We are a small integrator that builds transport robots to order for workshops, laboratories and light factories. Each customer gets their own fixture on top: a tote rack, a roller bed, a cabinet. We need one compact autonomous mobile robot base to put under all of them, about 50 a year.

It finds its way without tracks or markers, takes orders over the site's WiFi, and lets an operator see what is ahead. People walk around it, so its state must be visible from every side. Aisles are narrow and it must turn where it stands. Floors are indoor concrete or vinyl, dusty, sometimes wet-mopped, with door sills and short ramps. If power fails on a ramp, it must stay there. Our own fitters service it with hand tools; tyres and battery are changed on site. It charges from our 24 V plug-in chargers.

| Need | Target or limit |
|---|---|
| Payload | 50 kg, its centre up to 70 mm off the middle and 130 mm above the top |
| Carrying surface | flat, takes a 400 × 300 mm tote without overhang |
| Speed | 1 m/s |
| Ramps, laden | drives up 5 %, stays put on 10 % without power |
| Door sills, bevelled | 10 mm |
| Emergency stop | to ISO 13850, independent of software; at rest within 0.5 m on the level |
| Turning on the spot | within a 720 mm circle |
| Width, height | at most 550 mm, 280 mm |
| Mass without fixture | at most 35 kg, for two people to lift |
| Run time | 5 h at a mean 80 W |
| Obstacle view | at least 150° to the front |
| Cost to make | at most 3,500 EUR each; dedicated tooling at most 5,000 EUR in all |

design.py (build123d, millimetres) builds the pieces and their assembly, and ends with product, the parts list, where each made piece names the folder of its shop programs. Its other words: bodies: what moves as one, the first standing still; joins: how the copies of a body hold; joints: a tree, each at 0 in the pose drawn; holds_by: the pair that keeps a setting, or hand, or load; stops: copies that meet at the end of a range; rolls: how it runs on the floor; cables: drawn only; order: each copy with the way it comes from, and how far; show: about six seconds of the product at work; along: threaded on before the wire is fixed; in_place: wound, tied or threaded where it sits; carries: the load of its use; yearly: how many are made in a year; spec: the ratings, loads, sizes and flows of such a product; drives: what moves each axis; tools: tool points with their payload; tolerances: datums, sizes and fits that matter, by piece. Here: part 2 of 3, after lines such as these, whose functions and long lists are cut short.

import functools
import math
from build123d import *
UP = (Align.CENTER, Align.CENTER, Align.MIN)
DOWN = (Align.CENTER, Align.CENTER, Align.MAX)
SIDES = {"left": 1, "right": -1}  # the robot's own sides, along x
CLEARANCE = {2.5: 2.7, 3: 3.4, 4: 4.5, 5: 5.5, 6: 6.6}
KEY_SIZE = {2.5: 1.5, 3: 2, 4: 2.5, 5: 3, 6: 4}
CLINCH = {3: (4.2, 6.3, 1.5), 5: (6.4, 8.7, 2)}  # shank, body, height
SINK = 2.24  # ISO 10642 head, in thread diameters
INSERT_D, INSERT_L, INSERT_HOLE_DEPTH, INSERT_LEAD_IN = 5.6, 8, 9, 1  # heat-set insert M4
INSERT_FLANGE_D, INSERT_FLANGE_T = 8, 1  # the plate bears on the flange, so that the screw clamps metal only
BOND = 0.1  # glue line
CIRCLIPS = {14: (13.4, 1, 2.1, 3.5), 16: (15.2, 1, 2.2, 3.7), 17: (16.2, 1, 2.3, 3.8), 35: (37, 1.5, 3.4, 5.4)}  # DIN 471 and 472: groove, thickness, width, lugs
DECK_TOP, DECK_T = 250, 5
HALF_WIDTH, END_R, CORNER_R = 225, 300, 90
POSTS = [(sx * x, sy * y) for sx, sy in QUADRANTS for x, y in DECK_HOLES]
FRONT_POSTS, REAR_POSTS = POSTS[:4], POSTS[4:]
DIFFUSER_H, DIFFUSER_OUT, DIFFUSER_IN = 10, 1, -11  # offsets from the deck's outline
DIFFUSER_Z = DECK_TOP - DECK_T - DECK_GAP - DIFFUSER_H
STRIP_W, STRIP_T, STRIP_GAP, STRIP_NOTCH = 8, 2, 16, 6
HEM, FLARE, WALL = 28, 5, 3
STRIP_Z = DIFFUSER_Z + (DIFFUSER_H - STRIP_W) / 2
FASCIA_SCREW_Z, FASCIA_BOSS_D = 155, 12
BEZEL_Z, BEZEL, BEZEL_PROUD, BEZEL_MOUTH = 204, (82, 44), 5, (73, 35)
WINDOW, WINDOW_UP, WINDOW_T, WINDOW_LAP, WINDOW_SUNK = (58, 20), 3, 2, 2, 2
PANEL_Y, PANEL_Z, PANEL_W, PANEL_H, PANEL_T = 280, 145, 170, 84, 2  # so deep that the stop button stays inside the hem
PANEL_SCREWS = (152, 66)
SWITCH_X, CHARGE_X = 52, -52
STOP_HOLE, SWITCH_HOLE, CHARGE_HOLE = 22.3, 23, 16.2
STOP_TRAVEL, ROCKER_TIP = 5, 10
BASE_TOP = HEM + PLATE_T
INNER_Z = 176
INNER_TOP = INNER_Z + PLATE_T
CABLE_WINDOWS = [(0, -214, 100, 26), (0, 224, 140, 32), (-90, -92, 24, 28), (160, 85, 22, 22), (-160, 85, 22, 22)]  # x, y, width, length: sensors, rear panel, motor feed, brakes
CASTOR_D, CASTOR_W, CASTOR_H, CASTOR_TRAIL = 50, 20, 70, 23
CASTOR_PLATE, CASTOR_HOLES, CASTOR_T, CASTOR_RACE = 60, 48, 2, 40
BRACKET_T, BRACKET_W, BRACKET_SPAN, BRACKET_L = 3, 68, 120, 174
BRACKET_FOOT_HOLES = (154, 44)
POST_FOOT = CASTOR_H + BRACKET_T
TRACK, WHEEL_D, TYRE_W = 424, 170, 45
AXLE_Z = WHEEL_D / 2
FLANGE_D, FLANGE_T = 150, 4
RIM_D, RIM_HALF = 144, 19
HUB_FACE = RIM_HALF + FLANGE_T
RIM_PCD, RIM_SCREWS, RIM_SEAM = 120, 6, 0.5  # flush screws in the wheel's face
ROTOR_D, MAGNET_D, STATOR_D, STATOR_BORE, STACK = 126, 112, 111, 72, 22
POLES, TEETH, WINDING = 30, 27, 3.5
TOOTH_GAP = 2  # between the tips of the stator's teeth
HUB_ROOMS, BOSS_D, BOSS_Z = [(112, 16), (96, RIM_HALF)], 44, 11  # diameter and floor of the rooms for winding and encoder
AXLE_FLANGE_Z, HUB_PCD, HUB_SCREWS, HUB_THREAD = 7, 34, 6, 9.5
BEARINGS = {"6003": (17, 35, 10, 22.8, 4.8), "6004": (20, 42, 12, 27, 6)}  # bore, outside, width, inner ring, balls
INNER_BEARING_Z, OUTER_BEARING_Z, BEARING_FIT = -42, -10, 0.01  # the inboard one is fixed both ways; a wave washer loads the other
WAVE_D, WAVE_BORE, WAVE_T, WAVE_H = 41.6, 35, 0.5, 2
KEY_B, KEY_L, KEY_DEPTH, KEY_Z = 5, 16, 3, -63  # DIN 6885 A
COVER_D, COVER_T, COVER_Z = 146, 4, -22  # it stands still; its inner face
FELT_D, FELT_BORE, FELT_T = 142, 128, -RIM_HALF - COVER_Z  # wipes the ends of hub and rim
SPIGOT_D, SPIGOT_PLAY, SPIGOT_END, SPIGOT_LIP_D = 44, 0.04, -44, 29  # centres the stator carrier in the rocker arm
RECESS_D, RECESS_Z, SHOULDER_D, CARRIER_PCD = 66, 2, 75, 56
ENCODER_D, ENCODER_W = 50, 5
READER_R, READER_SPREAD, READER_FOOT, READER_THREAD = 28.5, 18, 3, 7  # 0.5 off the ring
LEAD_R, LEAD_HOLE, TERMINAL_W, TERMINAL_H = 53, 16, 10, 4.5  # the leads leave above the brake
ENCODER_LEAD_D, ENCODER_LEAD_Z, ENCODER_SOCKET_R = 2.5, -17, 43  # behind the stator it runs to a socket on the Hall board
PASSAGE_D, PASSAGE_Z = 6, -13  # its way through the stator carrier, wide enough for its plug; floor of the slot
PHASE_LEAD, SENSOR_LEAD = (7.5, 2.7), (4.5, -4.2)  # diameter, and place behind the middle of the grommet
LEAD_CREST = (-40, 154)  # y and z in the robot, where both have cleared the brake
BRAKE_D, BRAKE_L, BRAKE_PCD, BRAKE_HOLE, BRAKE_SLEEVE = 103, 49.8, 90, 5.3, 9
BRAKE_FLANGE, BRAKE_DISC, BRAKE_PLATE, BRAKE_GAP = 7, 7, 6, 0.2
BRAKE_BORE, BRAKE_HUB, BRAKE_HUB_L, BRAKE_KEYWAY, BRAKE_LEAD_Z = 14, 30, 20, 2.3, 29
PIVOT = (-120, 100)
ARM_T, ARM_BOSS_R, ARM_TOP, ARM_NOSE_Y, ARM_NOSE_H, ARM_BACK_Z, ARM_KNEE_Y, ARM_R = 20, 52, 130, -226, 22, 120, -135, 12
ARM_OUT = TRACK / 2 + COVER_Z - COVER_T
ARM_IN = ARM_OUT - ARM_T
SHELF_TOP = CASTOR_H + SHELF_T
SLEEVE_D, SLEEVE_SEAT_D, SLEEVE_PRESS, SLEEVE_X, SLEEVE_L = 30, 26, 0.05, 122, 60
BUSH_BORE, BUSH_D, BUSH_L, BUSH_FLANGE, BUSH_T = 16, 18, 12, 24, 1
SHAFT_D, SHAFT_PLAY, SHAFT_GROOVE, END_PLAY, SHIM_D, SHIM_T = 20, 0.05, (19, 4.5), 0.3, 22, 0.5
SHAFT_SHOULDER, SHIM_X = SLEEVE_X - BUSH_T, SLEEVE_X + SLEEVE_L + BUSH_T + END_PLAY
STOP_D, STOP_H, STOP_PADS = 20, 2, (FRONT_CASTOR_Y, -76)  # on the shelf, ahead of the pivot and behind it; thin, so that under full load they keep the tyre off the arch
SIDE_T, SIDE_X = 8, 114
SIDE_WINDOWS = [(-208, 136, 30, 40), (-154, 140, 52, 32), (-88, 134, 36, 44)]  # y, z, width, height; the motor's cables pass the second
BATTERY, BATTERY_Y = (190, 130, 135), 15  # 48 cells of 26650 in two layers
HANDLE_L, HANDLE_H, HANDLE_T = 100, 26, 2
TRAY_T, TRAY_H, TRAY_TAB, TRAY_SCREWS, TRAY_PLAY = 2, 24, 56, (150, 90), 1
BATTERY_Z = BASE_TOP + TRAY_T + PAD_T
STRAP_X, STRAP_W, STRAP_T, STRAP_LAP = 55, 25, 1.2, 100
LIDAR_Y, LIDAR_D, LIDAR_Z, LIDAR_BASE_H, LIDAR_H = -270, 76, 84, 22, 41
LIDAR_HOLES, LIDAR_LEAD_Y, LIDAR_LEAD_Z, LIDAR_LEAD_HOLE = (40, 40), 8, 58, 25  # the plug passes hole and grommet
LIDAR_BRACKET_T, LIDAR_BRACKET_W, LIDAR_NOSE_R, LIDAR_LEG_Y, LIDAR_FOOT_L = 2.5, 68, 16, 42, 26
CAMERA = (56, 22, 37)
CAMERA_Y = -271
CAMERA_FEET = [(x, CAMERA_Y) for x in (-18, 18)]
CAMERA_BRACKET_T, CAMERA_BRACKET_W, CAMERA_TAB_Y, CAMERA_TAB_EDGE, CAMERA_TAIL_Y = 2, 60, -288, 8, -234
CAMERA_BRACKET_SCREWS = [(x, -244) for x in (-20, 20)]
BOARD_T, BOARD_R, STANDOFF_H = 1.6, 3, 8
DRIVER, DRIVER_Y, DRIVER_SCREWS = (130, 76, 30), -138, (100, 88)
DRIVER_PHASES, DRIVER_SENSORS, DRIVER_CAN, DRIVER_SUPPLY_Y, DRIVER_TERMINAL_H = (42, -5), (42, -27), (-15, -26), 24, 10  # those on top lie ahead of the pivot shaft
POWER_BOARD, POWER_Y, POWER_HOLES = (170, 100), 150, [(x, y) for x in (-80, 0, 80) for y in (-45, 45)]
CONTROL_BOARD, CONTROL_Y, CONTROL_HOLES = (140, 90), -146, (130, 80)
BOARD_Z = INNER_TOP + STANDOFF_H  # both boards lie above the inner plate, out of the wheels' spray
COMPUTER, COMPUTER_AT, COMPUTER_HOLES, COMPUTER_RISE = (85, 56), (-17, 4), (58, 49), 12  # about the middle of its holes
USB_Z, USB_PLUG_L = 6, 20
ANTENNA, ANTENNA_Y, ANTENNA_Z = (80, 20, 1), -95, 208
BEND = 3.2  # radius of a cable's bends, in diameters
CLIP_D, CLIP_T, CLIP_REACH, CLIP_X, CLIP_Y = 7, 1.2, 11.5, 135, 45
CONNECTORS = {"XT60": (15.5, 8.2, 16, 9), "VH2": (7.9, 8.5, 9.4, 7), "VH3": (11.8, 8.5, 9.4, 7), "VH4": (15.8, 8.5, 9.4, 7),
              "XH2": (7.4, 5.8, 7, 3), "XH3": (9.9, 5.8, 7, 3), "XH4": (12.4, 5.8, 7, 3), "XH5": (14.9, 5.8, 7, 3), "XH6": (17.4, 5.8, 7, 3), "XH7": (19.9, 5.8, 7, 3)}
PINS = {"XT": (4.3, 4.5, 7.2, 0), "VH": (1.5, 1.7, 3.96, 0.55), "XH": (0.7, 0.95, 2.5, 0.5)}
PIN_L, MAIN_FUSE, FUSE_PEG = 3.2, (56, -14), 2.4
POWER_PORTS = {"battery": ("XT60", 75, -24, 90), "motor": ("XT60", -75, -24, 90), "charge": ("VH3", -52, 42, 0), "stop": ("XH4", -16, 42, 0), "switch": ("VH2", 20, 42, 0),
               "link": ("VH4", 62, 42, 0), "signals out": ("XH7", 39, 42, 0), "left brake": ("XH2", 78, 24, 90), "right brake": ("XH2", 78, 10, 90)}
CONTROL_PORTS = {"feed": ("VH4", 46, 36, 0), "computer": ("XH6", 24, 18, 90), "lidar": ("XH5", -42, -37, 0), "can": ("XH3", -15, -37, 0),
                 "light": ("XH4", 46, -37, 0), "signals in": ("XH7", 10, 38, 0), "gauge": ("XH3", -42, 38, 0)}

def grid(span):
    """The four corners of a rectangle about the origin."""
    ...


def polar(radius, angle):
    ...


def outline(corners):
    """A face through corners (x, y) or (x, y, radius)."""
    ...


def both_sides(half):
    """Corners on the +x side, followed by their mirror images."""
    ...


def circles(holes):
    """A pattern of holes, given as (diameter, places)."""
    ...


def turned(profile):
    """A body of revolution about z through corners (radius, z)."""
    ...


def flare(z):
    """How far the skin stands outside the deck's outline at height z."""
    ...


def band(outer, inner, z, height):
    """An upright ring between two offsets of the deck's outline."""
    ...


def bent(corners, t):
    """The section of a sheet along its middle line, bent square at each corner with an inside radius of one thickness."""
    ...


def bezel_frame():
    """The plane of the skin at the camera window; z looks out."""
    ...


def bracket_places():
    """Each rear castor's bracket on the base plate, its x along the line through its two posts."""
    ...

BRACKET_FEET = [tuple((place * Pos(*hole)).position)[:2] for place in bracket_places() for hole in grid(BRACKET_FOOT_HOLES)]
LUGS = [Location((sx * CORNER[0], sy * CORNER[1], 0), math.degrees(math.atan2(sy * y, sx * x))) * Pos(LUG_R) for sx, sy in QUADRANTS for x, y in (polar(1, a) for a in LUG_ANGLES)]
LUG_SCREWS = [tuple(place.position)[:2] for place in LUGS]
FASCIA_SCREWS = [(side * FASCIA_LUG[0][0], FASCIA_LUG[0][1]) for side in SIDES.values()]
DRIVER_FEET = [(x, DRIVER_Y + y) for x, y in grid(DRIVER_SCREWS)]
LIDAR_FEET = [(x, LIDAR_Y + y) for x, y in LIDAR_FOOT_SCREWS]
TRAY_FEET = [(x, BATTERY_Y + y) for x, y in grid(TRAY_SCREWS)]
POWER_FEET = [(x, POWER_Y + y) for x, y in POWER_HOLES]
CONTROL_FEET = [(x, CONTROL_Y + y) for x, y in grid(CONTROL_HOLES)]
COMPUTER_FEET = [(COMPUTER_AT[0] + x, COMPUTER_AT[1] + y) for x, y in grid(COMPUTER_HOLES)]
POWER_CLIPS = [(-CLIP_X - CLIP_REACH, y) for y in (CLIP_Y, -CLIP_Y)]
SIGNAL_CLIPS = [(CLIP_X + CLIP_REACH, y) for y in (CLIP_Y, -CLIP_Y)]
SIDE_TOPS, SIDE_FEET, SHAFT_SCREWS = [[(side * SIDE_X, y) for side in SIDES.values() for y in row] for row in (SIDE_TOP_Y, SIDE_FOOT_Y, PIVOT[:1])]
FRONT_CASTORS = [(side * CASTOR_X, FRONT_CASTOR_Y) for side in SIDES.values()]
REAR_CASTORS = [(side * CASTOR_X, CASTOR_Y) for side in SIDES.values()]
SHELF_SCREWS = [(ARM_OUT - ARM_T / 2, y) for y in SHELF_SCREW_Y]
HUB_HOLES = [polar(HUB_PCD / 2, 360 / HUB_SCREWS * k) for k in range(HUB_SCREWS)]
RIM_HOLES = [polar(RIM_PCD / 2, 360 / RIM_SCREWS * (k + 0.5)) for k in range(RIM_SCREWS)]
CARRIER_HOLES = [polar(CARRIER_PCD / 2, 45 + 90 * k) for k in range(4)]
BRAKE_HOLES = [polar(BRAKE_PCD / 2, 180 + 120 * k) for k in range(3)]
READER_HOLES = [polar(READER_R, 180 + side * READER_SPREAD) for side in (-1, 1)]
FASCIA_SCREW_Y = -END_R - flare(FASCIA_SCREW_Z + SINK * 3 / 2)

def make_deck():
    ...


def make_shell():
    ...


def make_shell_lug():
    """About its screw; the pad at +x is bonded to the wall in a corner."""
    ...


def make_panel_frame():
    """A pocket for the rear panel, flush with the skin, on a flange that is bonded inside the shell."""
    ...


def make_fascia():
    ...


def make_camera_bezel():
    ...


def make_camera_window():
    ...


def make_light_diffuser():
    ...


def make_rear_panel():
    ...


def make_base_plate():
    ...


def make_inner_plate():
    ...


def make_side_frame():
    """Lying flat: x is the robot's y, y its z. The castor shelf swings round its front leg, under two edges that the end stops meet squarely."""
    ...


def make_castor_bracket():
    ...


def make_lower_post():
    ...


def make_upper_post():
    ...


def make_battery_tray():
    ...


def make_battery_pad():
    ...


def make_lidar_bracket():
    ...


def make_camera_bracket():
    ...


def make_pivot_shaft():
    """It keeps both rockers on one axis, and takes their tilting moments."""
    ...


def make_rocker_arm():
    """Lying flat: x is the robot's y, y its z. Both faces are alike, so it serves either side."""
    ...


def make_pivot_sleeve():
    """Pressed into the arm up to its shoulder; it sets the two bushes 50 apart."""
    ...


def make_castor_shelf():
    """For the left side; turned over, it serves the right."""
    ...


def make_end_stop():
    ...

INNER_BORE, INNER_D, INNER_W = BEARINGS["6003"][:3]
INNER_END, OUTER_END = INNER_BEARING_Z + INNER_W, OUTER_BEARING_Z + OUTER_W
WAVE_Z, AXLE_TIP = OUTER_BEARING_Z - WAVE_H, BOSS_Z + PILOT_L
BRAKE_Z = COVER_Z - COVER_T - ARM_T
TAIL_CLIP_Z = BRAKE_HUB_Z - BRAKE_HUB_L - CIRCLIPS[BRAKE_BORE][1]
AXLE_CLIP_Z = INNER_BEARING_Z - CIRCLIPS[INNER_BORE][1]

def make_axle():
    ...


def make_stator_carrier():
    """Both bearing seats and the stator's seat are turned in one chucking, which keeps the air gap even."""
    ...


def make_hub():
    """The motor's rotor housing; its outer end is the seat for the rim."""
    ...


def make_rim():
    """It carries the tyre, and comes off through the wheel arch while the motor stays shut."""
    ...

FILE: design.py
def make_hub_cover():
    """Clamped between the stator carrier and the rocker arm."""
    with BuildPart() as cover:
        with BuildSketch():
            Circle(COVER_D / 2)
            add(circles([(SPIGOT_D + 0.5, [(0, 0)]), (CLEARANCE[5] + 0.5, CARRIER_HOLES), (LEAD_HOLE, [(-LEAD_R, 0)])]), mode=Mode.SUBTRACT)
        extrude(amount=COVER_T)
    return cover.part


def make_dust_felt():
    return make_ring(FELT_D, FELT_BORE, FELT_T)


# ---------------------------------------------------------------- circuit boards

def pin_places(kind):
    pitch, off = PINS[kind[:2]][2:]
    count = 2 if kind == "XT60" else int(kind[2])
    return [(pitch * (k - (count - 1) / 2), off) for k in range(count)]


def bare_board(size, holes, connectors):
    with BuildPart() as board:
        with BuildSketch():
            RectangleRounded(*size, BOARD_R)
            add(circles(holes), mode=Mode.SUBTRACT)
            for kind, x, y, turn in connectors.values():
                with Locations(Location((x, y, 0), turn)), Locations(*pin_places(kind)):
                    Circle(PINS[kind[:2]][1] / 2, mode=Mode.SUBTRACT)
        extrude(amount=BOARD_T)
    return board.part


def make_power_board():
    return bare_board(POWER_BOARD, [(3.2, POWER_HOLES), (FUSE_PEG, [MAIN_FUSE])], POWER_PORTS)


def make_control_board():
    return bare_board(CONTROL_BOARD, [(3.2, grid(CONTROL_HOLES)), (CLEARANCE[2.5], COMPUTER_FEET)], CONTROL_PORTS)


# ---------------------------------------------------------------- bought units

def make_ring(outer, inner, height):
    with BuildPart() as ring:
        Cylinder(outer / 2, height, align=UP)
        Hole(inner / 2)
    return ring.part


def make_bearing_inner_ring(size):
    bore, outside, width, land, ball = BEARINGS[size]
    with BuildPart() as ring:
        add(make_ring(land, bore, width))
        with Locations((0, 0, width / 2)):
            Torus((bore + outside) / 4, ball / 2 + 0.05, mode=Mode.SUBTRACT)  # raceway
    return ring.part


def make_bearing_outer_ring(size):
    """With its seals and its row of balls."""
    bore, outside, width, land, ball = BEARINGS[size]
    with BuildPart() as ring:
        add(make_ring(outside, land + 0.2, width))
        with Locations((0, 0, 0), (0, 0, width)):  # the seals lie below the faces
            Cylinder((bore + outside - land) / 2, 0.8, mode=Mode.SUBTRACT)
        with Locations((0, 0, width / 2)):
            Torus((bore + outside) / 4, ball / 2)
    return ring.part


def make_circlip(d):
    """As it sits in its groove, on a shaft or in a bore; its lugs lie at -y."""
    floor_d, t, width, lug = CIRCLIPS[d]
    r, way = floor_d / 2, 1 if floor_d < d else -1
    with BuildPart() as ring:
        with BuildSketch():
            add(circles([(2 * max(r, r + way * width), [(0, 0)])]))
            add(circles([(2 * min(r, r + way * width), [(0, 0)])]), mode=Mode.SUBTRACT)
            ears = [polar(r + way * (lug - 1.7), side * 18 - 90) for side in (-1, 1)]
            add(circles([(3.4, ears)]))
            add(circles([(1.7, ears)]), mode=Mode.SUBTRACT)  # for the pliers
            Rectangle(0.25 * r, 2 * r, align=(Align.CENTER, Align.MAX), mode=Mode.SUBTRACT)
        extrude(amount=t)
    return ring.part


def make_brake_body():
    """Flange, armature plate and coil body; it bolts on at z = 0, and its leads leave at +x."""
    plate = BRAKE_FLANGE + BRAKE_DISC
    with BuildPart() as body:
        for z0, z1 in ((0, BRAKE_FLANGE), (plate, plate + BRAKE_PLATE), (plate + BRAKE_PLATE + BRAKE_GAP, BRAKE_L)):
            with Locations((0, 0, z0)):
                add(make_ring(BRAKE_D, BRAKE_HUB + 1, z1 - z0))
        extrude(circles([(BRAKE_SLEEVE, BRAKE_HOLES)]), amount=BRAKE_L)
        extrude(circles([(BRAKE_HOLE, BRAKE_HOLES)]), amount=BRAKE_L, mode=Mode.SUBTRACT)
        chamfer(body.faces().sort_by(Axis.Z)[-1].outer_wire().edges(), 1)
    return body.part


def make_brake_rotor():
    """The lined disc on its hub, drawn as the coil has freed it."""
    with BuildPart() as rotor:
        with Locations((0, 0, BRAKE_FLANGE + BRAKE_GAP / 2)):
            Cylinder((BRAKE_PCD - BRAKE_SLEEVE) / 2 - 1, BRAKE_DISC - BRAKE_GAP, align=UP)
        with Locations((0, 0, BRAKE_FLANGE)):
            Cylinder(BRAKE_HUB / 2, BRAKE_HUB_L, align=UP)
            Cylinder(BRAKE_BORE / 2, BRAKE_HUB_L, align=UP, mode=Mode.SUBTRACT)
            Box(BRAKE_BORE / 2 + BRAKE_KEYWAY, KEY_B, BRAKE_HUB_L, align=(Align.MIN, Align.CENTER, Align.MIN), mode=Mode.SUBTRACT)
    return rotor.part


def make_tyre():
    r, half, lip = WHEEL_D / 2, TYRE_W / 2, FLANGE_D / 2 + BOND
    side = [(RIM_D / 2 + BOND / 2, RIM_HALF), (lip, RIM_HALF), (lip, half), (r, half, 7), (r, 8.5), (r - 1.5, 8), (r - 1.5, 6), (r, 5.5)]
    with BuildPart() as tyre:
        revolve(Plane.XZ * outline([*side, *[(c[0], -c[1], *c[2:]) for c in reversed(side)]]), Axis.Z)
    return tyre.part


def stator_slots():
    with BuildSketch() as slots:
        with PolarLocations((STATOR_D + STATOR_BORE) / 4 + 1, TEETH):
            Trapezoid(6.5, 12, 82, rotation=90)
    return slots.sketch


def make_stator():
    with BuildPart() as stator:
        with BuildSketch():
            Circle(STATOR_D / 2)
            Circle(STATOR_BORE / 2, mode=Mode.SUBTRACT)
            add(stator_slots(), mode=Mode.SUBTRACT)
            with PolarLocations(STATOR_D / 2, TEETH):  # each slot is open to the air gap: the wire goes in here, and the flux can't pass from tip to tip
                Rectangle((STATOR_D - STATOR_BORE) / 2, TOOTH_GAP, mode=Mode.SUBTRACT)
        extrude(amount=STACK / 2, both=True)
    return stator.part


def make_winding():
    inner, outer = STATOR_BORE / 2 + 3, STATOR_D / 2 - 2
    with BuildPart() as winding:
        extrude(stator_slots(), amount=STACK / 2, both=True)
        for side in (-1, 1):  # end turns
            z0, z1 = side * STACK / 2, side * (STACK / 2 + WINDING)
            revolve(Plane.XZ * outline([(inner, z0), (outer, z0), (outer, z1, 2), (inner, z1, 2)]), Axis.Z)
        with Locations((1 - LEAD_R, 0, -STACK / 2 - WINDING + 1)):  # the Hall board, where the phase cable and the sensor cable end
            Box(TERMINAL_W, LEAD_HOLE, TERMINAL_H + 1, align=DOWN)
        with Locations((-ENCODER_SOCKET_R, 0, -STACK / 2 - WINDING + 1)):  # its keyed socket with the encoder's plug in it
            Box(TERMINAL_W / 2, PASSAGE_D, TERMINAL_H + 1, align=(Align.MAX, Align.CENTER, Align.MAX))
    return winding.part


def make_magnet_ring():
    with BuildPart() as ring:
        with BuildSketch():
            Circle((ROTOR_D - BOND) / 2)
            Circle(MAGNET_D / 2, mode=Mode.SUBTRACT)
            with PolarLocations(MAGNET_D / 2, POLES):  # gaps between the magnets
                Rectangle(6, 1.5, mode=Mode.SUBTRACT)
        extrude(amount=STACK / 2, both=True)
    return ring.part


def make_encoder_reader():
    with BuildPart() as reader:
        with BuildSketch(Plane.XY.offset(RECESS_Z)):
            SlotArc(Edge.make_circle(READER_R, start_angle=180 - READER_SPREAD, end_angle=180 + READER_SPREAD), 7)
            add(circles([(CLEARANCE[3], READER_HOLES)]), mode=Mode.SUBTRACT)
        extrude(amount=READER_FOOT)
        with Locations((-READER_R, 0, RECESS_Z)):
            Box(6, 9, RIM_HALF - 1 - RECESS_Z, align=UP)
    return reader.part


def make_wave_washer():
    turns = [math.radians(10 * k) for k in range(36)]
    rims = [Edge.make_spline([(d / 2 * math.cos(a), d / 2 * math.sin(a), (WAVE_H - WAVE_T) / 2 * (1 + math.cos(3 * a))) for a in turns], periodic=True) for d in (WAVE_BORE, WAVE_D)]
    with BuildPart() as washer:
        extrude(Face.make_surface_from_curves(*rims), amount=WAVE_T, dir=(0, 0, 1))
    return washer.part


def make_key():
    with BuildPart() as key:
        with BuildSketch():
            SlotOverall(KEY_L, KEY_B)
        extrude(amount=KEY_B)
    return key.part


def make_lidar_grommet():
    r, half = LIDAR_LEAD_HOLE / 2, LIDAR_BRACKET_T / 2
    side = [(r, half), (r + 2.5, half), (r + 2.5, half + 2, 1), (r - 2.5, half + 2, 1)]
    return turned([*side, *[(c[0], -c[1], *c[2:]) for c in reversed(side)]])


def make_cover_grommet():
    r = LEAD_HOLE / 2
    with BuildPart() as grommet:
        add(turned([(0, 0), (r, 0), (r, COVER_T), (r + 1.5, COVER_T), (r + 1.5, COVER_T + 2), (0, COVER_T + 2)]))
        for d, lane in (PHASE_LEAD, SENSOR_LEAD):  # each hole grips its lead
            with Locations((0, lane)):
                Hole(d / 2)
    return grommet.part


def make_bush():
    r, bore, end = BUSH_D / 2, BUSH_BORE / 2, BUSH_T - BUSH_L
    return turned([(bore, end), (r - 0.4, end), (r, end + 0.8), (r, 0), (BUSH_FLANGE / 2, 0), (BUSH_FLANGE / 2, BUSH_T), (bore + 0.3, BUSH_T), (bore, BUSH_T - 0.3)])


def make_castor_plate():
    with BuildPart() as plate:
        with BuildSketch():
            RectangleRounded(CASTOR_PLATE, CASTOR_PLATE, 5)
            add(circles([(6.2, grid((CASTOR_HOLES, CASTOR_HOLES)))]), mode=Mode.SUBTRACT)
        extrude(amount=-CASTOR_T)
        add(turned([(0, -CASTOR_T), (0, -14), (3.6, -14), (5.8, -12.2), (4, -12.2), (4, -5.6), (18.4, -5.6), (14.4, -CASTOR_T)]))  # upper race and king pin
    return plate.part


def make_castor_fork():
    crown, axle, gap = -10, CASTOR_D / 2 - CASTOR_H, CASTOR_W + 5
    leg = (gap + CASTOR_T) / 2
    with BuildPart() as fork:
        extrude(Plane.YZ * bent(both_sides([(leg, -CASTOR_H), (leg, crown - CASTOR_T / 2)]), CASTOR_T), amount=CASTOR_D, both=True)
        with BuildSketch(Plane.XZ):
            with Locations((-CASTOR_TRAIL, axle)):
                Circle(8)
            with Locations((0, crown - 4)):
                Rectangle(CASTOR_RACE, 8)
            make_hull()
        extrude(amount=CASTOR_D, both=True, mode=Mode.INTERSECT)
        with Locations((0, 0, crown)):  # lower race
            Cone(CASTOR_RACE / 2, CASTOR_RACE / 2 - 1.6, 4.3, align=UP)
            Cylinder(4.1, 24, mode=Mode.SUBTRACT)
        bolt = Plane((-CASTOR_TRAIL, 0, axle), x_dir=(1, 0, 0), z_dir=(0, 1, 0))
        with Locations(bolt):
            Cylinder(3, gap + 2 * CASTOR_T)
        for side in (-1, 1):  # bolt head and nut
            with BuildSketch(bolt.offset(side * (gap / 2 + CASTOR_T))):
                RegularPolygon(5, 6, major_radius=False)
            extrude(amount=side * 4)
    return fork.part


def make_castor_wheel():
    r, half = CASTOR_D / 2, CASTOR_W / 2
    side = [(3.1, half + 2.3), (7.4, half + 2.3), (7.4, 4), (16.5, 4), (16.5, half), (r, half, 3)]
    with BuildPart() as wheel:
        revolve(Plane.XZ * outline([*side, *[(c[0], -c[1], *c[2:]) for c in reversed(side)]]), Axis.Z)
    return wheel.part


LIDAR_SOCKET = Location((0, LIDAR_LEAD_Y, CONNECTORS["XH5"][2] - 2), (180, 0, 0))


def make_lidar_base():
    with BuildPart() as base:
        Cylinder(LIDAR_D / 2, LIDAR_BASE_H, align=UP)
        fillet(base.edges().filter_by(GeomType.CIRCLE), 1)
        Cylinder(10, LIDAR_BASE_H + 8, align=UP)  # spindle
        extrude(circles([(3, grid(LIDAR_HOLES))]), amount=5, mode=Mode.SUBTRACT)
        extrude(Plane(LIDAR_SOCKET) * connector_nose("XH5"), amount=CONNECTORS["XH5"][2] - 2, mode=Mode.SUBTRACT)  # its socket
    return base.part


def make_lidar_head():
    with BuildPart() as head:
        with Locations((0, 0, LIDAR_BASE_H + 0.2)):
            Cylinder(LIDAR_D / 2 - 1.5, LIDAR_H - LIDAR_BASE_H - 0.2, align=UP)
            fillet(head.edges().group_by(Axis.Z)[-1], 4)
            Cylinder(10.05, 7.9, align=UP, mode=Mode.SUBTRACT)
        with Locations(*[Plane((x, -LIDAR_D / 2, LIDAR_H - 10), z_dir=(0, 1, 0)) for x in (-11, 11)]):  # sender and receiver
            Cylinder(4, 6, align=UP, mode=Mode.SUBTRACT)
    return head.part


def make_camera():
    with BuildPart() as camera:
        Box(*CAMERA, align=UP)
        fillet(camera.edges().filter_by(Axis.Y).group_by(Axis.Z)[-1], 6)
        with Locations(Plane((0, -CAMERA[1] / 2, BEZEL_Z + WINDOW_UP - INNER_TOP - CAMERA_BRACKET_T), z_dir=(0, -1, 0))):
            Cylinder(7, 5, align=UP)  # lens
        extrude(circles([(3, [(x, 0) for x, _ in CAMERA_FEET])]), amount=6, mode=Mode.SUBTRACT)
    return camera.part


def make_light_strip():
    with BuildPart() as strip:
        add(band(DIFFUSER_IN - BOND, DIFFUSER_IN - BOND - STRIP_T, 0, STRIP_W))
        with Locations((0, END_R)):  # its ends meet at the rear; it is fed at the pads in the middle of the front
            Box(STRIP_GAP, END_R / 2, 3 * STRIP_W, mode=Mode.SUBTRACT)
    return strip.part


def make_antenna():
    with BuildPart() as antenna:
        Box(*ANTENNA, align=UP)
        with Locations((0, 0, ANTENNA[2])):  # feed point
            Box(8, 6, 2, align=UP)
    return antenna.part


def make_battery():
    with BuildPart() as battery:
        Box(*BATTERY, align=UP)
        fillet(battery.edges(), 4)
        with BuildSketch(Plane.YZ):  # webbing handle
            for inset, mode in ((0, Mode.ADD), (HANDLE_T, Mode.SUBTRACT)):
                add(outline(both_sides([(HANDLE_L / 2 - inset, BATTERY[2]), (HANDLE_L / 2 - inset, BATTERY[2] + HANDLE_H - inset, 12 - inset)])), mode=mode)
        extrude(amount=STRAP_W / 2, both=True)
    return battery.part


def make_strap():
    """A loop round the battery and under the base plate; its ends lap on top."""
    top = BATTERY_Z + BATTERY[2]
    with BuildPart() as strap:
        with BuildSketch(Plane.YZ):
            for grow, mode in ((STRAP_T, Mode.ADD), (0, Mode.SUBTRACT)):
                y = BATTERY[1] / 2 + grow
                add(outline(both_sides([(y, HEM - grow, 1 + grow), (y, top + grow, 4 + grow)])), mode=mode)
        extrude(amount=STRAP_W / 2, both=True)
        with Locations((0, 0, top + STRAP_T)):
            Box(STRAP_W, STRAP_LAP, STRAP_T, align=UP)
    return strap.part


def make_motor_driver():
    length, width, height = DRIVER
    with BuildPart() as driver:
        with BuildSketch():
            RectangleRounded(length, DRIVER_SCREWS[1] + 12, 4)
            add(circles([(CLEARANCE[4], grid(DRIVER_SCREWS))]), mode=Mode.SUBTRACT)
        extrude(amount=2)
        Box(length, width, height, align=UP)
        with Locations((0, 10, height)):  # cooling ribs
            with GridLocations(8, 0, 7, 1):
                Box(2, 48, 5, align=UP)
        terminals = [((side * x, y), size) for side in SIDES.values() for (x, y), size in ((DRIVER_PHASES, (12, 20)), (DRIVER_SENSORS, (8, 20)))]
        for (x, y), size in [*terminals, (DRIVER_CAN, (14, 8))]:  # keyed plug-in terminals
            with Locations((x, y, height)):
                Box(*size, DRIVER_TERMINAL_H, align=UP)
        with Locations((-length / 2 - 6, DRIVER_SUPPLY_Y, height / 2)):  # supply plug
            Box(12, 18, 12)
    return driver.part


def make_computer():
    """About the middle of its four holes; the sockets look toward -x."""
    end = COMPUTER_HOLES[0] / 2 + 3.5 - COMPUTER[0]
    with BuildPart() as computer:
        with BuildSketch():
            with Locations((end + COMPUTER[0] / 2, 0)):
                RectangleRounded(*COMPUTER, 3)
            add(circles([(CLEARANCE[2.5], grid(COMPUTER_HOLES))]), mode=Mode.SUBTRACT)
        extrude(amount=BOARD_T)
        for x, y, size in ((end + 7, 0, (17, 14, 16)), (end + 7, -18, (17, 14, 16)), (end + 9, 18, (21, 16, 13.5)),  # USB, USB, Ethernet
                           (0, COMPUTER_HOLES[1] / 2, (50, 5, 8.5)), (17, COMPUTER_HOLES[1] / 2, (15, 5, 14)), (0, 0, (15, 15, 2.4))):  # header, its plug, processor
            with Locations((x, y, BOARD_T)):
                Box(*size, align=UP)
        with Locations((end + 4.5, 0, USB_Z)):  # USB type A mouth
            Box(12, 12, 4.5, mode=Mode.SUBTRACT)
    return computer.part


def make_heat_sink():
    with BuildPart() as sink:
        Box(34, 34, 3, align=UP)
        with GridLocations(4.6, 0, 8, 1):
            Box(1.8, 34, 14, align=UP)
    return sink.part


def make_usb_plug():
    with BuildPart() as plug:
        with Locations((6, 0)):
            Box(12, 12, 4.54)
        with Locations((-USB_PLUG_L / 2, 0)):
            Box(USB_PLUG_L, 15, 7.5)
    return plug.part


def connector_nose(kind):
    """What of a plug goes into its header; one cut corner keys it."""
    x, y = CONNECTORS[kind][0] / 2 - 0.9, CONNECTORS[kind][1] / 2 - 0.9
    return outline([(-x, -y), (x, -y), (x, y - 1.2), (x - 1.2, y), (-x, y)])


def make_header(kind):
    length, width, height, _ = CONNECTORS[kind]
    with BuildPart() as header:
        Box(length, width, height, align=UP)
        extrude(Plane.XY.offset(2) * connector_nose(kind), amount=height, mode=Mode.SUBTRACT)
        with Locations(*pin_places(kind)):
            Cylinder(PINS[kind[:2]][0] / 2, PIN_L, align=DOWN)
    return header.part


def make_plug(kind):
    length, width, height, grip = CONNECTORS[kind]
    with BuildPart() as plug:
        extrude(Plane.XY.offset(2) * connector_nose(kind), amount=height - 2)
        with Locations((0, 0, height)):
            Box(length, width, grip, align=UP)
    return plug.part


def make_stop_body():
    return turned([(0, -13), (11, -13), (11, 0), (14.75, 0), (14.75, 10), (13.75, 11), (9.15, 11), (9.15, 10 - STOP_TRAVEL), (0, 10 - STOP_TRAVEL)])


def make_stop_head():
    with BuildPart() as head:
        revolve(Plane.XZ * outline([(0, 10), (9, 10), (9, 20), (20, 20, 1.5), (20, 39, 9.5), (0, 39)]), Axis.Z)
    return head.part


def make_stop_contacts():
    with BuildPart() as contacts:
        with Locations((0, 0, -13)):
            Box(29.5, 29.5, 6, align=DOWN)
            with GridLocations(10, 0, 2, 1):
                with Locations((0, 0, -6)):
                    Box(9.7, 38, 28, align=DOWN)
    return contacts.part


def make_switch_body():
    r = SWITCH_HOLE / 2 - 0.15
    with BuildPart() as body:
        add(turned([(0, -17), (r, -17), (r, 0), (13, 0), (13, 1.2), (12, 2.2), (0, 2.2)]))
        wings = both_sides([(r - 0.2, -16), (r + 0.7, -PANEL_T - 0.4), (r, -PANEL_T)])  # they snap behind the panel
        extrude(Plane.XZ * outline(wings), amount=2.5, both=True)
        Sphere(9.8, mode=Mode.SUBTRACT)
        with Locations((0, -3.5, -17), (0, 3.5, -17)):
            Box(6.3, 0.8, 8, align=DOWN)
    return body.part


def make_switch_rocker():
    with BuildPart() as rocker:
        Sphere(9.6)
        extrude(Plane.YZ * outline([(-12, 2), (0, 2), (12, 6.4), (12, 12), (-12, 12)]), amount=12, both=True, mode=Mode.SUBTRACT)
    return rocker.part


def make_charge_socket():
    """GX16, three pins; the panel's back lies on z = 0."""
    with BuildPart() as socket:
        add(turned([(0, -7.5), (8, -7.5), (8, -2.5), (9.5, -2.5), (9.5, 0), (8, 0), (8, 11.5), (6.6, 11.5), (6.6, 1), (0, 1)]))
        with PolarLocations(3.8, 3, start_angle=150):
            with Locations((0, 0, -12)):
                Cylinder(1, 21.5, align=UP)
    return socket.part


def make_cable_clip():
    """The cable runs along y; the screw stands at +x."""
    r = CLIP_D / 2 + CLIP_T
    with BuildPart() as clip:
        with BuildSketch(Plane.XZ):
            with Locations((0, r)):
                Circle(r)
            Rectangle(CLIP_REACH + 5, 2 * CLIP_T, align=(Align.MIN, Align.MIN))
            with Locations((0, r)):
                Circle(CLIP_D / 2, mode=Mode.SUBTRACT)
        extrude(amount=5, both=True)
        with Locations((CLIP_REACH, 0)):
            Hole(2.2)
    return clip.part


# ---------------------------------------------------------------- standard fasteners

def make_screw(head, d, length):
    """Head "button" (ISO 7380), "cap" (ISO 4762) or "countersunk" (ISO 10642); the shank points to -z."""
    r = d / 2
    crown = {"button": [(r, 0), (0.95 * d, 0), (0.95 * d, 0.1 * d), (0.75 * d, 0.38 * d), (0.4 * d, 0.55 * d), (0, 0.55 * d)],
             "cap": [(r, 0), (0.75 * d + 0.5, 0), (0.75 * d + 0.5, 0.9 * d), (0.65 * d + 0.5, d), (0, d)],
             "countersunk": [(r, r - SINK * r), (SINK * r, 0), (0, 0)]}[head]
    with BuildPart() as screw:
        add(turned([(0, -length), (0.8 * r, -length), (r, 0.1 * d - length), *crown]))
        with BuildSketch(Plane.XY.offset(crown[-1][1])):
            RegularPolygon(KEY_SIZE[d] / 2, 6, major_radius=False)
        extrude(amount=-0.4 * d, mode=Mode.SUBTRACT)
    return screw.part


def make_set_screw(d, length):
    """ISO 4026, from its top face toward -z."""
    r = d / 2
    with BuildPart() as screw:
        add(turned([(0, -length), (0.8 * r, -length), (r, 0.1 * d - length), (r, 0), (0, 0)]))
        with BuildSketch():
            RegularPolygon(r / 2, 6, major_radius=False)
        extrude(amount=-d, mode=Mode.SUBTRACT)
    return screw.part


def make_nut(d, across, height):
    with BuildPart() as nut:
        with BuildSketch():
            RegularPolygon(across / 2, 6, major_radius=False)
            Circle(d / 2, mode=Mode.SUBTRACT)
        extrude(amount=height)
    return nut.part


def make_standoff():
    with BuildPart() as standoff:
        with BuildSketch():
            RegularPolygon(2.75, 6, major_radius=False)
        extrude(amount=STANDOFF_H)
        Cylinder(1.5, 6, align=DOWN)
        with Locations((0, 0, STANDOFF_H)):
            Cylinder(1.5, 6, align=DOWN, mode=Mode.SUBTRACT)
    return standoff.part


def make_clinch_nut(d):
    shank, body, height = CLINCH[d]
    return turned([(d / 2, -0.9), (shank / 2, -0.9), (shank / 2, 0), (body / 2, 0), (body / 2, height), (d / 2, height)])


def make_insert():
    """Drawn as melted in, without its knurls."""
    r, flange = INSERT_D / 2, INSERT_FLANGE_D / 2
    return turned([(2, -INSERT_L), (r, -INSERT_L), (r, -INSERT_FLANGE_T), (flange, -INSERT_FLANGE_T), (flange, 0), (2, 0)])


# ---------------------------------------------------------------- places

def upright(places, z):
    return [Pos(x, y, z) for x, y in places]


def inverted(places, z):
    return [Location((x, y, z), (180, 0, 0)) for x, y in places]


def on_edge(x, t):
    """A flat piece stood up on each side, its middle at x."""
    return [Plane.YZ.offset(side * x - t / 2).location for side in SIDES.values()]


def within(frames, places):
    return [frame * place for frame in frames for place in places]


WHEELS = [Plane((side * TRACK / 2, 0, AXLE_Z), x_dir=(0, 0, -1), z_dir=(side, 0, 0)).location for side in SIDES.values()]
BRAKES = [Plane((side * ARM_IN, 0, AXLE_Z), x_dir=(0, 1, 0), z_dir=(-side, 0, 0)).location for side in SIDES.values()]
PIVOTS = [Plane((0, *PIVOT), x_dir=(0, 0, -1), z_dir=(side, 0, 0)).location for side in SIDES.values()]
CASTORS = [Location((x, y, CASTOR_H), -90) for x, y in FRONT_CASTORS + REAR_CASTORS]  # trailing
CASTOR_SEATS = upright(FRONT_CASTORS, CASTOR_H) + within(bracket_places(), [Pos(Z=CASTOR_H)])
CASTOR_AXLE = Location((-CASTOR_TRAIL, 0, CASTOR_D / 2 - CASTOR_H), (90, 0, 0))
PANEL = Plane((0, PANEL_Y, PANEL_Z), x_dir=(-1, 0, 0), z_dir=(0, 1, 0)).location
POWER, CONTROL = Pos(0, POWER_Y, BOARD_Z), Pos(0, CONTROL_Y, BOARD_Z)
COMPUTER_PLACE = CONTROL * Pos(*COMPUTER_AT, BOARD_T + COMPUTER_RISE)
USB_PLACE = COMPUTER_PLACE * Pos(COMPUTER_HOLES[0] / 2 + 2 - COMPUTER[0], 0, USB_Z)
ANTENNA_PLACE = Plane((HALF_WIDTH + flare(ANTENNA_Z) - WALL - BOND, ANTENNA_Y, ANTENNA_Z), x_dir=(0, 1, 0), z_dir=(-polar(1, FLARE)[0], 0, -polar(1, FLARE)[1])).location

PORTS = {name: (kind, board * Location((x, y, BOARD_T), turn)) for board, ports in ((POWER, POWER_PORTS), (CONTROL, CONTROL_PORTS)) for name, (kind, x, y, turn) in ports.items()}


def ports(kind):
    return [place for k, place in PORTS.values() if k == kind]


def copies(piece, places):
    return [place * piece for place in places]


if __name__ == "__main__":
    m5x8, m5x10, m4x6, m4x8, m4x10, m3x6 = [make_screw("button", d, length) for d, length in ((5, 8), (5, 10), (4, 6), (4, 8), (4, 10), (3, 6))]
    m4x12, m6x16 = make_screw("button", 4, 12), make_screw("button", 6, 16)
    castor_screws = [within([seat], inverted(grid((CASTOR_HOLES, CASTOR_HOLES)), -CASTOR_T)) for seat in CASTOR_SEATS]
    inboard, outboard = within(WHEELS, [Pos(Z=INNER_BEARING_Z)]), within(WHEELS, [Pos(Z=OUTER_BEARING_Z)])
    assembly = Compound(children=[
        Location((0, 0, HEM)) * make_base_plate(),  # Base plate-1
        Location((0, 0, INNER_Z)) * make_inner_plate(),  # Inner plate-1
        Location((0, 0, DECK_TOP - DECK_T)) * make_deck(),  # Deck-1
        *copies(make_screw("countersunk", 4, 16), upright(POSTS, DECK_TOP)),  # Deck screw
        *copies(make_lower_post(), upright(REAR_POSTS, POST_FOOT)),  # Lower post
        *copies(make_upper_post(), upright(POSTS, INNER_TOP)),  # Upper post
        *copies(m6x16, inverted(FRONT_POSTS, INNER_Z) + inverted(REAR_POSTS, CASTOR_H)),  # Post screw, thread lock
        *copies(make_side_frame(), on_edge(SIDE_X, SIDE_T)),  # Side frame
        *copies(m4x12, inverted(SIDE_FEET, HEM) + upright(SIDE_TOPS, INNER_TOP)),  # Frame screw, thread lock

        *copies(make_castor_bracket(), within(bracket_places(), [Pos(Z=BASE_TOP)])),  # Castor bracket
        *copies(make_clinch_nut(5), within(bracket_places(), upright(grid((CASTOR_HOLES, CASTOR_HOLES)), POST_FOOT) + upright(grid(BRACKET_FOOT_HOLES), BASE_TOP + BRACKET_T))),  # Bracket nut
        *copies(m5x10, inverted(BRACKET_FEET, HEM)),  # Bracket screw, thread lock
        *copies(make_castor_plate(), CASTOR_SEATS),  # Castor plate
        *copies(make_castor_fork(), CASTORS),  # Castor fork
        *copies(make_castor_wheel(), within(CASTORS, [CASTOR_AXLE])),  # Castor wheel
        *copies(m5x10, castor_screws[0] + castor_screws[1]),  # Front castor screw, thread lock
        *copies(m5x8, castor_screws[2] + castor_screws[3]),  # Castor screw, thread lock

        PIVOTS[0] * make_pivot_shaft(),  # Pivot shaft-1
        *copies(make_set_screw(4, 12), inverted(SHAFT_SCREWS, PIVOT[1] - SHAFT_GROOVE[0] / 2 - 12)),  # Shaft screw, thread lock
        *copies(make_rocker_arm(), on_edge(ARM_OUT - ARM_T / 2, ARM_T)),  # Rocker arm
        *copies(make_pivot_sleeve(), within(PIVOTS, [Pos(Z=SLEEVE_X)])),  # Pivot sleeve
        *copies(make_bush(), within(PIVOTS, inverted([(0, 0)], SLEEVE_X) + upright([(0, 0)], SLEEVE_X + SLEEVE_L))),  # Bush
        *copies(make_ring(SHIM_D, BUSH_BORE + 0.1, SHIM_T), within(PIVOTS, [Pos(Z=SHIM_X)])),  # Shim ring
        *copies(make_circlip(BUSH_BORE), within(PIVOTS, [Pos(Z=SHIM_X + SHIM_T)])),  # Pivot circlip
        *copies(make_castor_shelf(), [Pos(Z=CASTOR_H), Location((0, 0, SHELF_TOP), (0, 180, 0))]),  # Castor shelf
        *copies(make_screw("cap", 6, 20), inverted([(side * x, y) for side in SIDES.values() for x, y in SHELF_SCREWS], CASTOR_H)),  # Shelf screw, thread lock
        *copies(make_end_stop(), upright([(side * SIDE_X, y) for side in SIDES.values() for y in STOP_PADS], SHELF_TOP)),  # End stop

        *copies(make_hub_cover(), within(WHEELS, [Pos(Z=COVER_Z - COVER_T)])),  # Hub cover
        *copies(make_dust_felt(), within(WHEELS, [Pos(Z=COVER_Z)])),  # Dust felt
        *copies(make_cover_grommet(), [wheel * Location((-LEAD_R, 0, COVER_Z - COVER_T), 90 - 90 * side) for wheel, side in zip(WHEELS, SIDES.values())]),  # Cover grommet
        *copies(make_stator_carrier(), WHEELS),  # Stator carrier
        *copies(make_screw("cap", 5, 45), within(WHEELS, upright(CARRIER_HOLES, RECESS_Z))),  # Carrier screw, thread lock
        *copies(make_stator(), WHEELS),  # Stator
        *copies(make_winding(), WHEELS),  # Stator winding
        *copies(make_encoder_reader(), WHEELS),  # Encoder reader
        *copies(make_screw("button", 3, 8), within(WHEELS, upright(READER_HOLES, RECESS_Z + READER_FOOT))),  # Reader screw, thread lock
        *copies(make_bearing_inner_ring("6003"), inboard),  # Bearing inner ring
        *copies(make_bearing_outer_ring("6003"), inboard),  # Bearing outer ring
        *copies(make_bearing_inner_ring("6004"), outboard),  # Outboard bearing inner ring
        *copies(make_bearing_outer_ring("6004"), outboard),  # Outboard bearing outer ring
        *copies(make_circlip(INNER_D), within(WHEELS, [Pos(Z=INNER_END)])),  # Bore circlip
        *copies(make_wave_washer(), within(WHEELS, [Pos(Z=WAVE_Z)])),  # Wave washer
        *copies(make_axle(), WHEELS),  # Axle
        *copies(make_hub(), WHEELS),  # Hub
        *copies(make_screw("cap", 4, 12), within(WHEELS, inverted(HUB_HOLES, AXLE_FLANGE_Z))),  # Hub screw, thread lock
        *copies(make_magnet_ring(), WHEELS),  # Rotor magnet ring
        *copies(make_rim(), WHEELS),  # Rim
        *copies(make_tyre(), WHEELS),  # Tyre
        *copies(make_screw("countersunk", 4, 10), within(WHEELS, upright(RIM_HOLES, HUB_FACE))),  # Rim screw, thread lock
        *copies(make_ring(ENCODER_D, BOSS_D + BOND, ENCODER_W), within(WHEELS, [Pos(Z=RIM_HALF - ENCODER_W)])),  # Encoder ring
        *copies(make_circlip(INNER_BORE), within(WHEELS, [Pos(Z=AXLE_CLIP_Z)])),  # Axle circlip
        *copies(make_key(), within(WHEELS, [Plane((BRAKE_BORE / 2 - KEY_DEPTH, 0, KEY_Z), x_dir=(0, 0, 1), z_dir=(1, 0, 0)).location])),  # Key
        *copies(make_brake_body(), BRAKES),  # Brake body
        *copies(make_brake_rotor(), within(WHEELS, inverted([(0, 0)], BRAKE_Z))),  # Brake rotor
        *copies(make_screw("cap", 5, 60), within(BRAKES, upright(BRAKE_HOLES, BRAKE_L))),  # Brake screw, thread lock
        *copies(make_circlip(BRAKE_BORE), within(WHEELS, [Pos(Z=TAIL_CLIP_Z)])),  # Brake circlip

        Location((0, BATTERY_Y, BASE_TOP)) * make_battery_tray(),  # Battery tray-1
        *copies(m4x6, upright(TRAY_FEET, BASE_TOP + TRAY_T)),  # Tray screw, thread lock
        Location((0, BATTERY_Y, BASE_TOP + TRAY_T)) * make_battery_pad(),  # Battery pad-1
        Location((0, BATTERY_Y, BATTERY_Z)) * make_battery(),  # Battery-1
        *copies(make_strap(), [Pos(side * STRAP_X, BATTERY_Y) for side in SIDES.values()]),  # Battery strap
        Location((0, DRIVER_Y, BASE_TOP)) * make_motor_driver(),  # Motor driver-1
        *copies(m4x6, upright(DRIVER_FEET, BASE_TOP + 2)),  # Driver screw, thread lock
        *copies(make_standoff(), upright(POWER_FEET + CONTROL_FEET, INNER_TOP)),  # Standoff
        POWER * make_power_board(),  # Power board-1
        CONTROL * make_control_board(),  # Control board-1
        *copies(m3x6, upright(POWER_FEET + CONTROL_FEET, BOARD_Z + BOARD_T)),  # Board screw
        *copies(make_nut(2.5, 5, COMPUTER_RISE), within([CONTROL], upright(COMPUTER_FEET, BOARD_T))),  # Computer standoff
        COMPUTER_PLACE * make_computer(),  # Computer-1
        *copies(make_screw("cap", 2.5, 6), within([CONTROL], inverted(COMPUTER_FEET, 0) + upright(COMPUTER_FEET, 2 * BOARD_T + COMPUTER_RISE))),  # Computer screw
        COMPUTER_PLACE * Pos(Z=BOARD_T + 2.4) * make_heat_sink(),  # Heat sink-1
        USB_PLACE * make_usb_plug(),  # USB plug-1
        *copies(make_header("XT60"), ports("XT60")),  # XT60 header
        *copies(make_plug("XT60"), ports("XT60")),  # XT60 plug
        *copies(make_header("VH2"), ports("VH2")),  # VH2 header
        *copies(make_plug("VH2"), ports("VH2")),  # VH2 plug
        *copies(make_header("VH3"), ports("VH3")),  # VH3 header
        *copies(make_plug("VH3"), ports("VH3")),  # VH3 plug
        *copies(make_header("VH4"), ports("VH4")),  # VH4 header
        *copies(make_plug("VH4"), ports("VH4")),  # VH4 plug
        *copies(make_header("XH2"), ports("XH2")),  # XH2 header
        *copies(make_plug("XH2"), ports("XH2")),  # XH2 plug
        *copies(make_header("XH3"), ports("XH3")),  # XH3 header
        *copies(make_plug("XH3"), ports("XH3")),  # XH3 plug
        *copies(make_header("XH4"), ports("XH4")),  # XH4 header
        *copies(make_plug("XH4"), ports("XH4")),  # XH4 plug
        *copies(make_header("XH5"), ports("XH5")),  # XH5 header
        *copies(make_plug("XH5"), [*ports("XH5"), Pos(0, LIDAR_Y, LIDAR_Z) * LIDAR_SOCKET * Pos(Z=-2)]),  # XH5 plug
        *copies(make_header("XH6"), ports("XH6")),  # XH6 header
        *copies(make_plug("XH6"), ports("XH6")),  # XH6 plug
        *copies(make_header("XH7"), ports("XH7")),  # XH7 header
        *copies(make_plug("XH7"), ports("XH7")),  # XH7 plug
        *copies(make_cable_clip(), [Location((-CLIP_X, y, INNER_TOP), 180) for _, y in POWER_CLIPS] + [Pos(CLIP_X, y, INNER_TOP) for _, y in SIGNAL_CLIPS]),  # Cable clip
        *copies(m4x8, upright(POWER_CLIPS + SIGNAL_CLIPS, INNER_TOP + 2 * CLIP_T)),  # Clip screw

        Location((0, LIDAR_Y, BASE_TOP)) * make_lidar_bracket(),  # Lidar bracket-1
        *copies(m4x8, upright(LIDAR_FEET, BASE_TOP + LIDAR_BRACKET_T) + upright(CAMERA_BRACKET_SCREWS, INNER_TOP + CAMERA_BRACKET_T)),  # Sensor bracket screw
        Location((0, LIDAR_Y + LIDAR_LEG_Y - LIDAR_BRACKET_T / 2, LIDAR_LEAD_Z), (90, 0, 0)) * make_lidar_grommet(),  # Lidar grommet-1
        Location((0, LIDAR_Y, LIDAR_Z)) * make_lidar_base(),  # Lidar base-1
        Location((0, LIDAR_Y, LIDAR_Z)) * make_lidar_head(),  # Lidar head-1
        *copies(m3x6, inverted([(x, LIDAR_Y + y) for x, y in grid(LIDAR_HOLES)], LIDAR_Z - LIDAR_BRACKET_T) + inverted(CAMERA_FEET, INNER_TOP)),  # Sensor screw
        Location((0, 0, INNER_TOP)) * make_camera_bracket(),  # Camera bracket-1
        Location((0, CAMERA_TAB_Y + CAMERA_BRACKET_T, FASCIA_SCREW_Z), (-90, 0, 0)) * make_clinch_nut(3),  # Fascia nut-1
        Location((0, CAMERA_Y, INNER_TOP + CAMERA_BRACKET_T)) * make_camera(),  # Camera-1

        Location() * make_shell(),  # Shell-1
        *copies(make_shell_lug(), LUGS),  # Shell lug
        Location() * make_panel_frame(),  # Panel frame-1
        *copies(make_insert(), inverted(LUG_SCREWS + FASCIA_SCREWS, BASE_TOP) + within([PANEL], upright(grid(PANEL_SCREWS), -PANEL_T))),  # Insert
        *copies(m4x10, inverted(LUG_SCREWS + FASCIA_SCREWS, HEM)),  # Shell screw, locking patch
        Location((0, 0, DIFFUSER_Z)) * make_light_diffuser(),  # Light diffuser-1
        Location((0, 0, STRIP_Z)) * make_light_strip(),  # LED strip-1
        ANTENNA_PLACE * make_antenna(),  # Antenna-1
        Location() * make_camera_bezel(),  # Camera bezel-1
        bezel_frame().location * Pos(0, WINDOW_UP, -WINDOW_SUNK - WINDOW_T) * make_camera_window(),  # Camera window-1
        Location() * make_fascia(),  # Fascia-1
        Location((0, FASCIA_SCREW_Y, FASCIA_SCREW_Z), (90, 0, 0)) * make_screw("countersunk", 3, 25),  # Fascia screw-1

        PANEL * Pos(Z=-PANEL_T) * make_rear_panel(),  # Rear panel-1
        *copies(m4x8, within([PANEL], upright(grid(PANEL_SCREWS), 0))),  # Panel screw, locking patch
        PANEL * make_stop_body(),  # Emergency stop body-1
        PANEL * make_stop_head(),  # Emergency stop button-1
        PANEL * Pos(Z=-PANEL_T - 6) * make_ring(29, 22, 6),  # Emergency stop nut-1
        PANEL * make_stop_contacts(),  # Emergency stop contacts-1
        PANEL * Pos(-SWITCH_X) * make_switch_body(),  # Main switch-1
        PANEL * Pos(-SWITCH_X) * make_switch_rocker(),  # Main switch rocker-1
        PANEL * Pos(-CHARGE_X, 0, -PANEL_T) * make_charge_socket(),  # Charging socket-1
        PANEL * Pos(-CHARGE_X) * make_nut(16, 18, 2),  # Charging socket nut-1
    ])


# ---------------------------------------------------------------- product

def made(folder, material, finish, **more):
    return {"folder": folder, "material": material, "finish": finish, **more}


def bought(name, material, finish, grams, **more):
    return {"bought": name, "material": material, "finish": finish, "grams": grams, **more}


def thread(male, d, pitch, z0, z1, at=(0, 0)):
    return {"male": male, "d": d, "pitch": pitch, "from": [*at, z0], "to": [*at, z1]}


def some(piece, first, last=None):
    """The names of copies first to last, or of the first so many."""
    return [f"{piece}-{k}" for k in (range(first, last + 1) if last else range(1, first + 1))]


def share(piece, k, count):
    """The copies of a piece in unit k, where each unit has count of them."""
    return some(piece, (k - 1) * count + 1, k * count)


def put(names, way=None, travel=None):
    step = {"put": [names] if isinstance(names, str) else names}
    return {**step, "from": list(way), "travel": travel} if way else step


def group(name, steps, way, travel):
    return [{"group": name, "steps": steps}, put("@" + name, way, travel)]


ABOVE, BELOW, AHEAD, BEHIND = (0, 0, 1), (0, 0, -1), (0, -1, 0), (0, 1, 0)
UNITS = [(k, name, side) for k, (name, side) in enumerate(SIDES.items(), 1)]
PORT_COPY = {name: f"{kind} %s-{[n for n, (k, _) in PORTS.items() if k == kind].index(name) + 1}" for name, (kind, _) in PORTS.items()}
ALUMINIUM, SHEET = "aluminium 6061-T6", "aluminium 5052-H32"
STEEL, ALLOY = "mild steel S235", "alloy steel 42CrMo4"
SHELL_PAINT, GENERAL = "#2a2e2c paint", "ISO 2768-mK"
MOTOR = "frameless outer-rotor brushless hub motor 126 x 22, 24 V 200 W, 6 N m, Hall sensors"
BRAKE = "spring-applied brake 8 N m, 24 V, bore 14, 103 x 49.8, flange"
ENCODER = "magnetic encoder ring and reader, 1024 lines, 5 V"
CASTOR = "swivel castor, top plate 60 x 60, 50 x 20 polyurethane, 50 kg"
LIDAR = "2D lidar scanner 76 x 41 with its motor and encoder, 12 m, 10 Hz, 5 V 2.3 W"
STOP = "emergency stop, red 40 mm mushroom for a 22 mm hole, latching, two NC contacts, 24 V 3 A"
SWITCH = "snap-in rocker switch for a 23 mm round hole, one pole, 24 V 16 A"
SOCKET = "charging socket GX16-3 with its ring nut, 24 V 7 A"
CONNECTOR_NAMES = {kind: "XT60 keyed power connector, 30 A" if kind == "XT60" else f"JST {kind[:2]} keyed connector, {kind[2]} pins, {10 if kind[0] == 'V' else 3} A" for kind in CONNECTORS}


def castor(k):
    return [f"Castor plate-{k}", f"Castor fork-{k}", f"Castor wheel-{k}"]


def rocker_unit(k, side):
    """The steps that put one rocker on the pivot shaft, and build its hub motor and brake on it."""
    out, inward = (side, 0, 0), (-side, 0, 0)
    return [
        *group(f"arm {k}", [put(f"Rocker arm-{k}"), put(f"Pivot sleeve-{k}", inward, 25), put(f"Bush-{2 * k - 1}", inward, 15), put(f"Bush-{2 * k}", out, 20),
                            put(f"Castor shelf-{k}", BELOW, 10), put(share("Shelf screw, thread lock", k, len(SHELF_SCREWS)), BELOW, 25), put(share("End stop", k, 2), ABOVE, 10),
                            put(castor(k), BELOW, 20), put(share("Front castor screw, thread lock", k, 4), BELOW, 15)], out, 130),
        put(f"Shim ring-{k}", out, 10), put(f"Pivot circlip-{k}", out, 10),
        *group(f"cover {k}", [put(f"Hub cover-{k}"), put(f"Dust felt-{k}", out, 10), put(f"Cover grommet-{k}", out, 10)], out, 10),
        *group(f"stator {k}", [put(f"Stator carrier-{k}"), put([f"Bearing inner ring-{k}", f"Bearing outer ring-{k}"], out, 60), put(f"Bore circlip-{k}", out, 50),
                               put([f"Stator-{k}", f"Stator winding-{k}"], out, 35), put(f"Encoder reader-{k}", out, 15), put(share("Reader screw, thread lock", k, 2), out, 25)], out, 35),
        put(share("Carrier screw, thread lock", k, 4), out, 60), put(f"Wave washer-{k}", out, 35),
        *group(f"rotor {k}", [put(f"Hub-{k}"), put(f"Encoder ring-{k}", inward, 45), put(f"Axle-{k}", inward, 45), put(share("Hub screw, thread lock", k, HUB_SCREWS), inward, 45),
                              put([f"Outboard bearing inner ring-{k}", f"Outboard bearing outer ring-{k}"], inward, 80), put(f"Rotor magnet ring-{k}", inward, 90)],
               out, 105),  # drawn in on a guide sleeve over the axle's tail, which holds the magnets off the stator
        put(f"Axle circlip-{k}", inward, 35), put(f"Key-{k}", BELOW, 10), put([f"Brake body-{k}", f"Brake rotor-{k}"], inward, 65),
        put(share("Brake screw, thread lock", k, 3), inward, 65), put(f"Brake circlip-{k}", inward, 30)]


def tyre_unit(k, side):
    """A tyre on its rim, put on through the wheel arch, as it is changed in service."""
    out = (side, 0, 0)
    return [*group(f"tyre {k}", [put(f"Rim-{k}"), put(f"Tyre-{k}", (-side, 0, 0), 50)], out, 60), put(share("Rim screw, thread lock", k, RIM_SCREWS), out, 20)]


def castor_unit(k):
    """A rear castor in its bracket, with the two posts that stand on it."""
    return [put(f"Castor bracket-{k}"), put(share("Bracket nut", k, 8), ABOVE, 10), put(share("Lower post", k, 2), ABOVE, 10), put(share("Post screw, thread lock", k + 2, 2), BELOW, 20),
            put(castor(k + 2), BELOW, 50), put(share("Castor screw, thread lock", k, 4), BELOW, 15)]


def cable(d, finish, corners, bodies=("chassis", )):
    """A cable along straight runs, bent at each corner to a little over three diameters. The first points lie on the bodies named, the rest on the last of them."""
    points = [Vector(*c) for c in corners]
    ways = [(b - a).normalized() for a, b in zip(points, points[1:])]
    stations = [(points[0], ways[0])]
    for p, before, after in zip(points[1:], ways, ways[1:]):
        setback = BEND * d * math.tan(math.radians(before.get_angle(after)) / 2)
        stations += [(p - before * setback, before), (p + after * setback, after)]
    stations.append((points[-1], ways[-1]))
    return {"d": d, "finish": finish, "through": [[bodies[min(k, len(bodies) - 1)], [round(v, 2) for v in p], [round(v, 3) for v in way]] for k, (p, way) in enumerate(stations)]}


def plug(name, dx=0, dy=0, up=0):
    """Where the cable leaves the plug in that port, or a point above it."""
    kind, place = PORTS[name]
    x, y, z = place.position
    return x + dx, y + dy, z + sum(CONNECTORS[kind][2:]) + up


def motor_cables(name, side):
    """Phases and sensors leave the cover, climb over the brake and follow the rocker to its pivot, where it hardly moves them.
    The encoder's lead passes through the stator carrier to the Hall board, and goes on in the sensor cable. The brake's lead rises to the power board."""
    cables, bodies, top, height = [], [f"{name} rocker"] * 2 + ["chassis"], BASE_TOP + DRIVER[2] + DRIVER_TERMINAL_H, AXLE_Z + LEAD_R
    (crest_y, crest_z), window_z = LEAD_CREST, SIDE_WINDOWS[1][1]
    for (d, lane), finish, (x, y) in ((PHASE_LEAD, "black rubber", DRIVER_PHASES), (SENSOR_LEAD, "grey plastic", DRIVER_SENSORS)):
        turn = ARM_OUT - BEND * d
        corners = [(TRACK / 2 - STACK / 2 - WINDING - TERMINAL_H, lane, height), (turn, lane, height), (turn, crest_y, crest_z), (turn, DRIVER_Y + y, window_z), (x, DRIVER_Y + y, window_z), (x, DRIVER_Y + y, top)]
        cables.append(cable(d, finish, [(side * x, y, z) for x, y, z in corners], bodies[:1] * 5 + bodies))
    passage = [(RECESS_Z, READER_R), (ENCODER_LEAD_Z, READER_R), (ENCODER_LEAD_Z, ENCODER_SOCKET_R)]
    cables.append(cable(ENCODER_LEAD_D, "blue plastic", [(side * (TRACK / 2 + z), 0, AXLE_Z + r) for z, r in passage], bodies[:1]))
    lead, (x, y), port = side * (ARM_IN - BRAKE_LEAD_Z), CABLE_WINDOWS[-2][:2], f"{name} brake"
    over = [(x, *plug(port, up=13)[1:]), plug(port, up=13)] if side > 0 else [(plug(port)[0] - 25, y, 212), plug(port, dx=-25, up=36), plug(port, up=36)]
    cables.append(cable(3.2, "red plastic", [(lead, BRAKE_D / 2, AXLE_Z), (lead, y - 15, AXLE_Z), (side * x, y, 150), (side * x, y, 212), *over, plug(port)], bodies))
    return cables


BATTERY_TOP, BATTERY_LEAD = BATTERY_Z + BATTERY[2], (28, BATTERY_Y + 45)  # between the straps
CLIP_Z = INNER_TOP + CLIP_T + CLIP_D / 2
STOP_Y, DROP_Y, FEED_DROP = PANEL_Y - 39, CABLE_WINDOWS[1][1], CABLE_WINDOWS[2][:2]
SUPPLY = (-DRIVER[0] / 2 - 12, DRIVER_Y + DRIVER_SUPPLY_Y, BASE_TOP + DRIVER[2] / 2)
